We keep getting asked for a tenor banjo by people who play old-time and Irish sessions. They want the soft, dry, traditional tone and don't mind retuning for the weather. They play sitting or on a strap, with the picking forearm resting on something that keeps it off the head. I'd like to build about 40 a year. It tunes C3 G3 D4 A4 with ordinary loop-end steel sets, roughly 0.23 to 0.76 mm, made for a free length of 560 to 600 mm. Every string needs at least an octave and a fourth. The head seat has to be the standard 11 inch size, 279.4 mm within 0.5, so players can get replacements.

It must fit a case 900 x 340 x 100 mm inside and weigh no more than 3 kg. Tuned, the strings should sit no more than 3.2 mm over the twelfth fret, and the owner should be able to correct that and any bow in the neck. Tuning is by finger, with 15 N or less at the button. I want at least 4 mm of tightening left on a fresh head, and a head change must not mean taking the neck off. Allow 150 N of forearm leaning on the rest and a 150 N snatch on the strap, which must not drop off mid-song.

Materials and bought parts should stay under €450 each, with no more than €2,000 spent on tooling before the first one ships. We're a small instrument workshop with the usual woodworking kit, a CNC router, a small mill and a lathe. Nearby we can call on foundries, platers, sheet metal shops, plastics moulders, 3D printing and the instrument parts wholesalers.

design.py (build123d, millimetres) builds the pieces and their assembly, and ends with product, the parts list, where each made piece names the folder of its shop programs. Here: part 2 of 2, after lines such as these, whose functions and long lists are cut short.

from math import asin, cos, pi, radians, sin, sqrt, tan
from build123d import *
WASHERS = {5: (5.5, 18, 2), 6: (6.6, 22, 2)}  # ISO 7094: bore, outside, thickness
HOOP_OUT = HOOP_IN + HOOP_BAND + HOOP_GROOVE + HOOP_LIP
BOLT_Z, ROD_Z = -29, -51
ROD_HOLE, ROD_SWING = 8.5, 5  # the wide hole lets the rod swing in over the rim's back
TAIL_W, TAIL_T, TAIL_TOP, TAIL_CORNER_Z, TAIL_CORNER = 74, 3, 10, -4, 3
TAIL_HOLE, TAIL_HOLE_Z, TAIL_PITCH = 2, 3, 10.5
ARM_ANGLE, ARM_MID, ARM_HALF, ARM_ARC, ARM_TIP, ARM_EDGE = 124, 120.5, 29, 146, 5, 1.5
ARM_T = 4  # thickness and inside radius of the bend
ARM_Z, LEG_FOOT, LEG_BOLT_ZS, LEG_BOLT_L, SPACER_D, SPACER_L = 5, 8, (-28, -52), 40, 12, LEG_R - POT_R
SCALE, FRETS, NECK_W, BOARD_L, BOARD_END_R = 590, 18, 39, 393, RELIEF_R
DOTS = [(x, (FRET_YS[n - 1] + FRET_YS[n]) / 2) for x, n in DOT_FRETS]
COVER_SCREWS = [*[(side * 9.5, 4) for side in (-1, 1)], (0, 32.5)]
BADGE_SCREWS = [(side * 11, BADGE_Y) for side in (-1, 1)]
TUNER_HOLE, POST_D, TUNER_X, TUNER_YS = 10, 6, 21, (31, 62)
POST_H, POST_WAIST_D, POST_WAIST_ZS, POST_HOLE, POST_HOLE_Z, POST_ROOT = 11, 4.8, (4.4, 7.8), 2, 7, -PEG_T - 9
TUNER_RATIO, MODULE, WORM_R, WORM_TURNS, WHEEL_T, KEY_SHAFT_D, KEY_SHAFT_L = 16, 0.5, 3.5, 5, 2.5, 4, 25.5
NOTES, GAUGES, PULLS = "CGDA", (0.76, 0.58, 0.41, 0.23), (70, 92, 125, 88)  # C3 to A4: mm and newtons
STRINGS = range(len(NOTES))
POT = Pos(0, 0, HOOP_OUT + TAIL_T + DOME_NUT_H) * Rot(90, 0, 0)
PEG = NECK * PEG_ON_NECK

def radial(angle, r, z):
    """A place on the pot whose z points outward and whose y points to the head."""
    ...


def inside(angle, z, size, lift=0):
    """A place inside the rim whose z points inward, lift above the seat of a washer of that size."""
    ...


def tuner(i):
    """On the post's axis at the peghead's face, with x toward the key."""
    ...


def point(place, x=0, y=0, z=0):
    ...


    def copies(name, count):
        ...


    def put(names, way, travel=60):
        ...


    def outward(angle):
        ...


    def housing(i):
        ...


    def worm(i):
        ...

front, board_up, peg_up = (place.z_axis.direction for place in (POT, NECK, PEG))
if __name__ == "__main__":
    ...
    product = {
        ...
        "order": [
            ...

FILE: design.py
            {**put("@rod", (POT * Rot(-ROD_SWING, 0, 0)).y_axis.direction),
             "turn": {"at": point(POT * inside(180, ROD_Z - WASHERS[6][1] / 2, 6)), "axis": [1, 0, 0], "angle": -ROD_SWING}},
            put("Washer M5-1", -front),
            {"group": "neck", "steps": [
                {"put": ["Neck-1"]},
                put("Truss rod-1", board_up),
                put("Fingerboard-1", board_up),
                put(copies("Dot", len(DOTS)), board_up),
                put(copies("Fret", FRETS), board_up),
                put("String nut-1", board_up),
                *[put([housing(i), f"Tuner post-{i + 1}", worm(i)], -peg_up) for i in STRINGS],
                put(copies("Tuner screw", len(STRINGS)), -peg_up),
                put(copies("Tuner washer", len(STRINGS)), peg_up),
                put(copies("Tuner bush", len(STRINGS)), peg_up),
                put(["Truss cover-1", "Nameplate-1"], peg_up),
                put(copies("Plate screw", len(COVER_SCREWS + BADGE_SCREWS)), peg_up),
                put(copies("Hanger bolt", 2), -outward(0))]},
            put("@neck", outward(0)),  # the rod is turned by its cross hole, and draws the lower hanger bolt in
            put("Washer M5-2", -outward(0)),
            put("Lock nut-1", -outward(0)),
            {"group": "tailpiece", "steps": [{"put": ["Tailpiece-1"]}, put(copies("String pin", len(STRINGS)), outward(180))]},
            *[put(name, outward(180)) for name in ("Washer M6-2", "Nut M6-2", "@tailpiece", "Dome nut-1")],
            put(copies("Armrest spacer", 2), outward(ARM_ANGLE)),
            put("Armrest-1", outward(ARM_ANGLE), 80),
            put(copies("Armrest screw", 2), outward(ARM_ANGLE)),
            put(["Washer M5-3", "Washer M5-4"], -outward(ARM_ANGLE)),
            put(["Lock nut-2", "Lock nut-3"], -outward(ARM_ANGLE)),
            {"group": "bridge", "steps": [{"put": ["Bridge-1"]}, put("Bridge cap-1", front)]},
            put("@bridge", front),
            {"put": [f"{note} string-1" for note in NOTES], "in_place": "threaded"},
        ],
        "show": [{"move": {f"key {i + 1}": 540}, "seconds": 1.5} for i in STRINGS],
        "stands": False,  # held on the lap or hung on a strap
        "spec": {
            "size": [303, 84, 798],
            "grams": 2600,
            "work": [{"drive": "key 3", "by": "finger", "out": "post 3", "travel": 360 / TUNER_RATIO, "newtons": PULLS[2] * POST_D / 2}],
            "loads": [
                {"on": "Tailpiece-1", "newtons": sum(PULLS), "way": outward(0), "at": point(POT, 0, -HOOP_OUT - TAIL_T, TAIL_HOLE_Z)},
                *[{"on": f"Tuner post-{i + 1}", "newtons": PULLS[i], "way": -PEG.y_axis.direction, "at": point(tuner(i), z=POST_HOLE_Z)}
                  for i in STRINGS],
                {"on": "Bridge cap-1", "newtons": 70, "way": -front},
                {"on": "Armrest-1", "newtons": 150, "way": -front, "at": point(POT * radial(ARM_ANGLE, ARM_MID, ARM_Z + ARM_T))},
                {"on": "Strap button-1", "newtons": 150, "way": front},
                {"on": "Hook-1", "newtons": 720, "way": front},  # beside the neck's gap, with the head at 5.3 kN/m
            ],
        },
    }
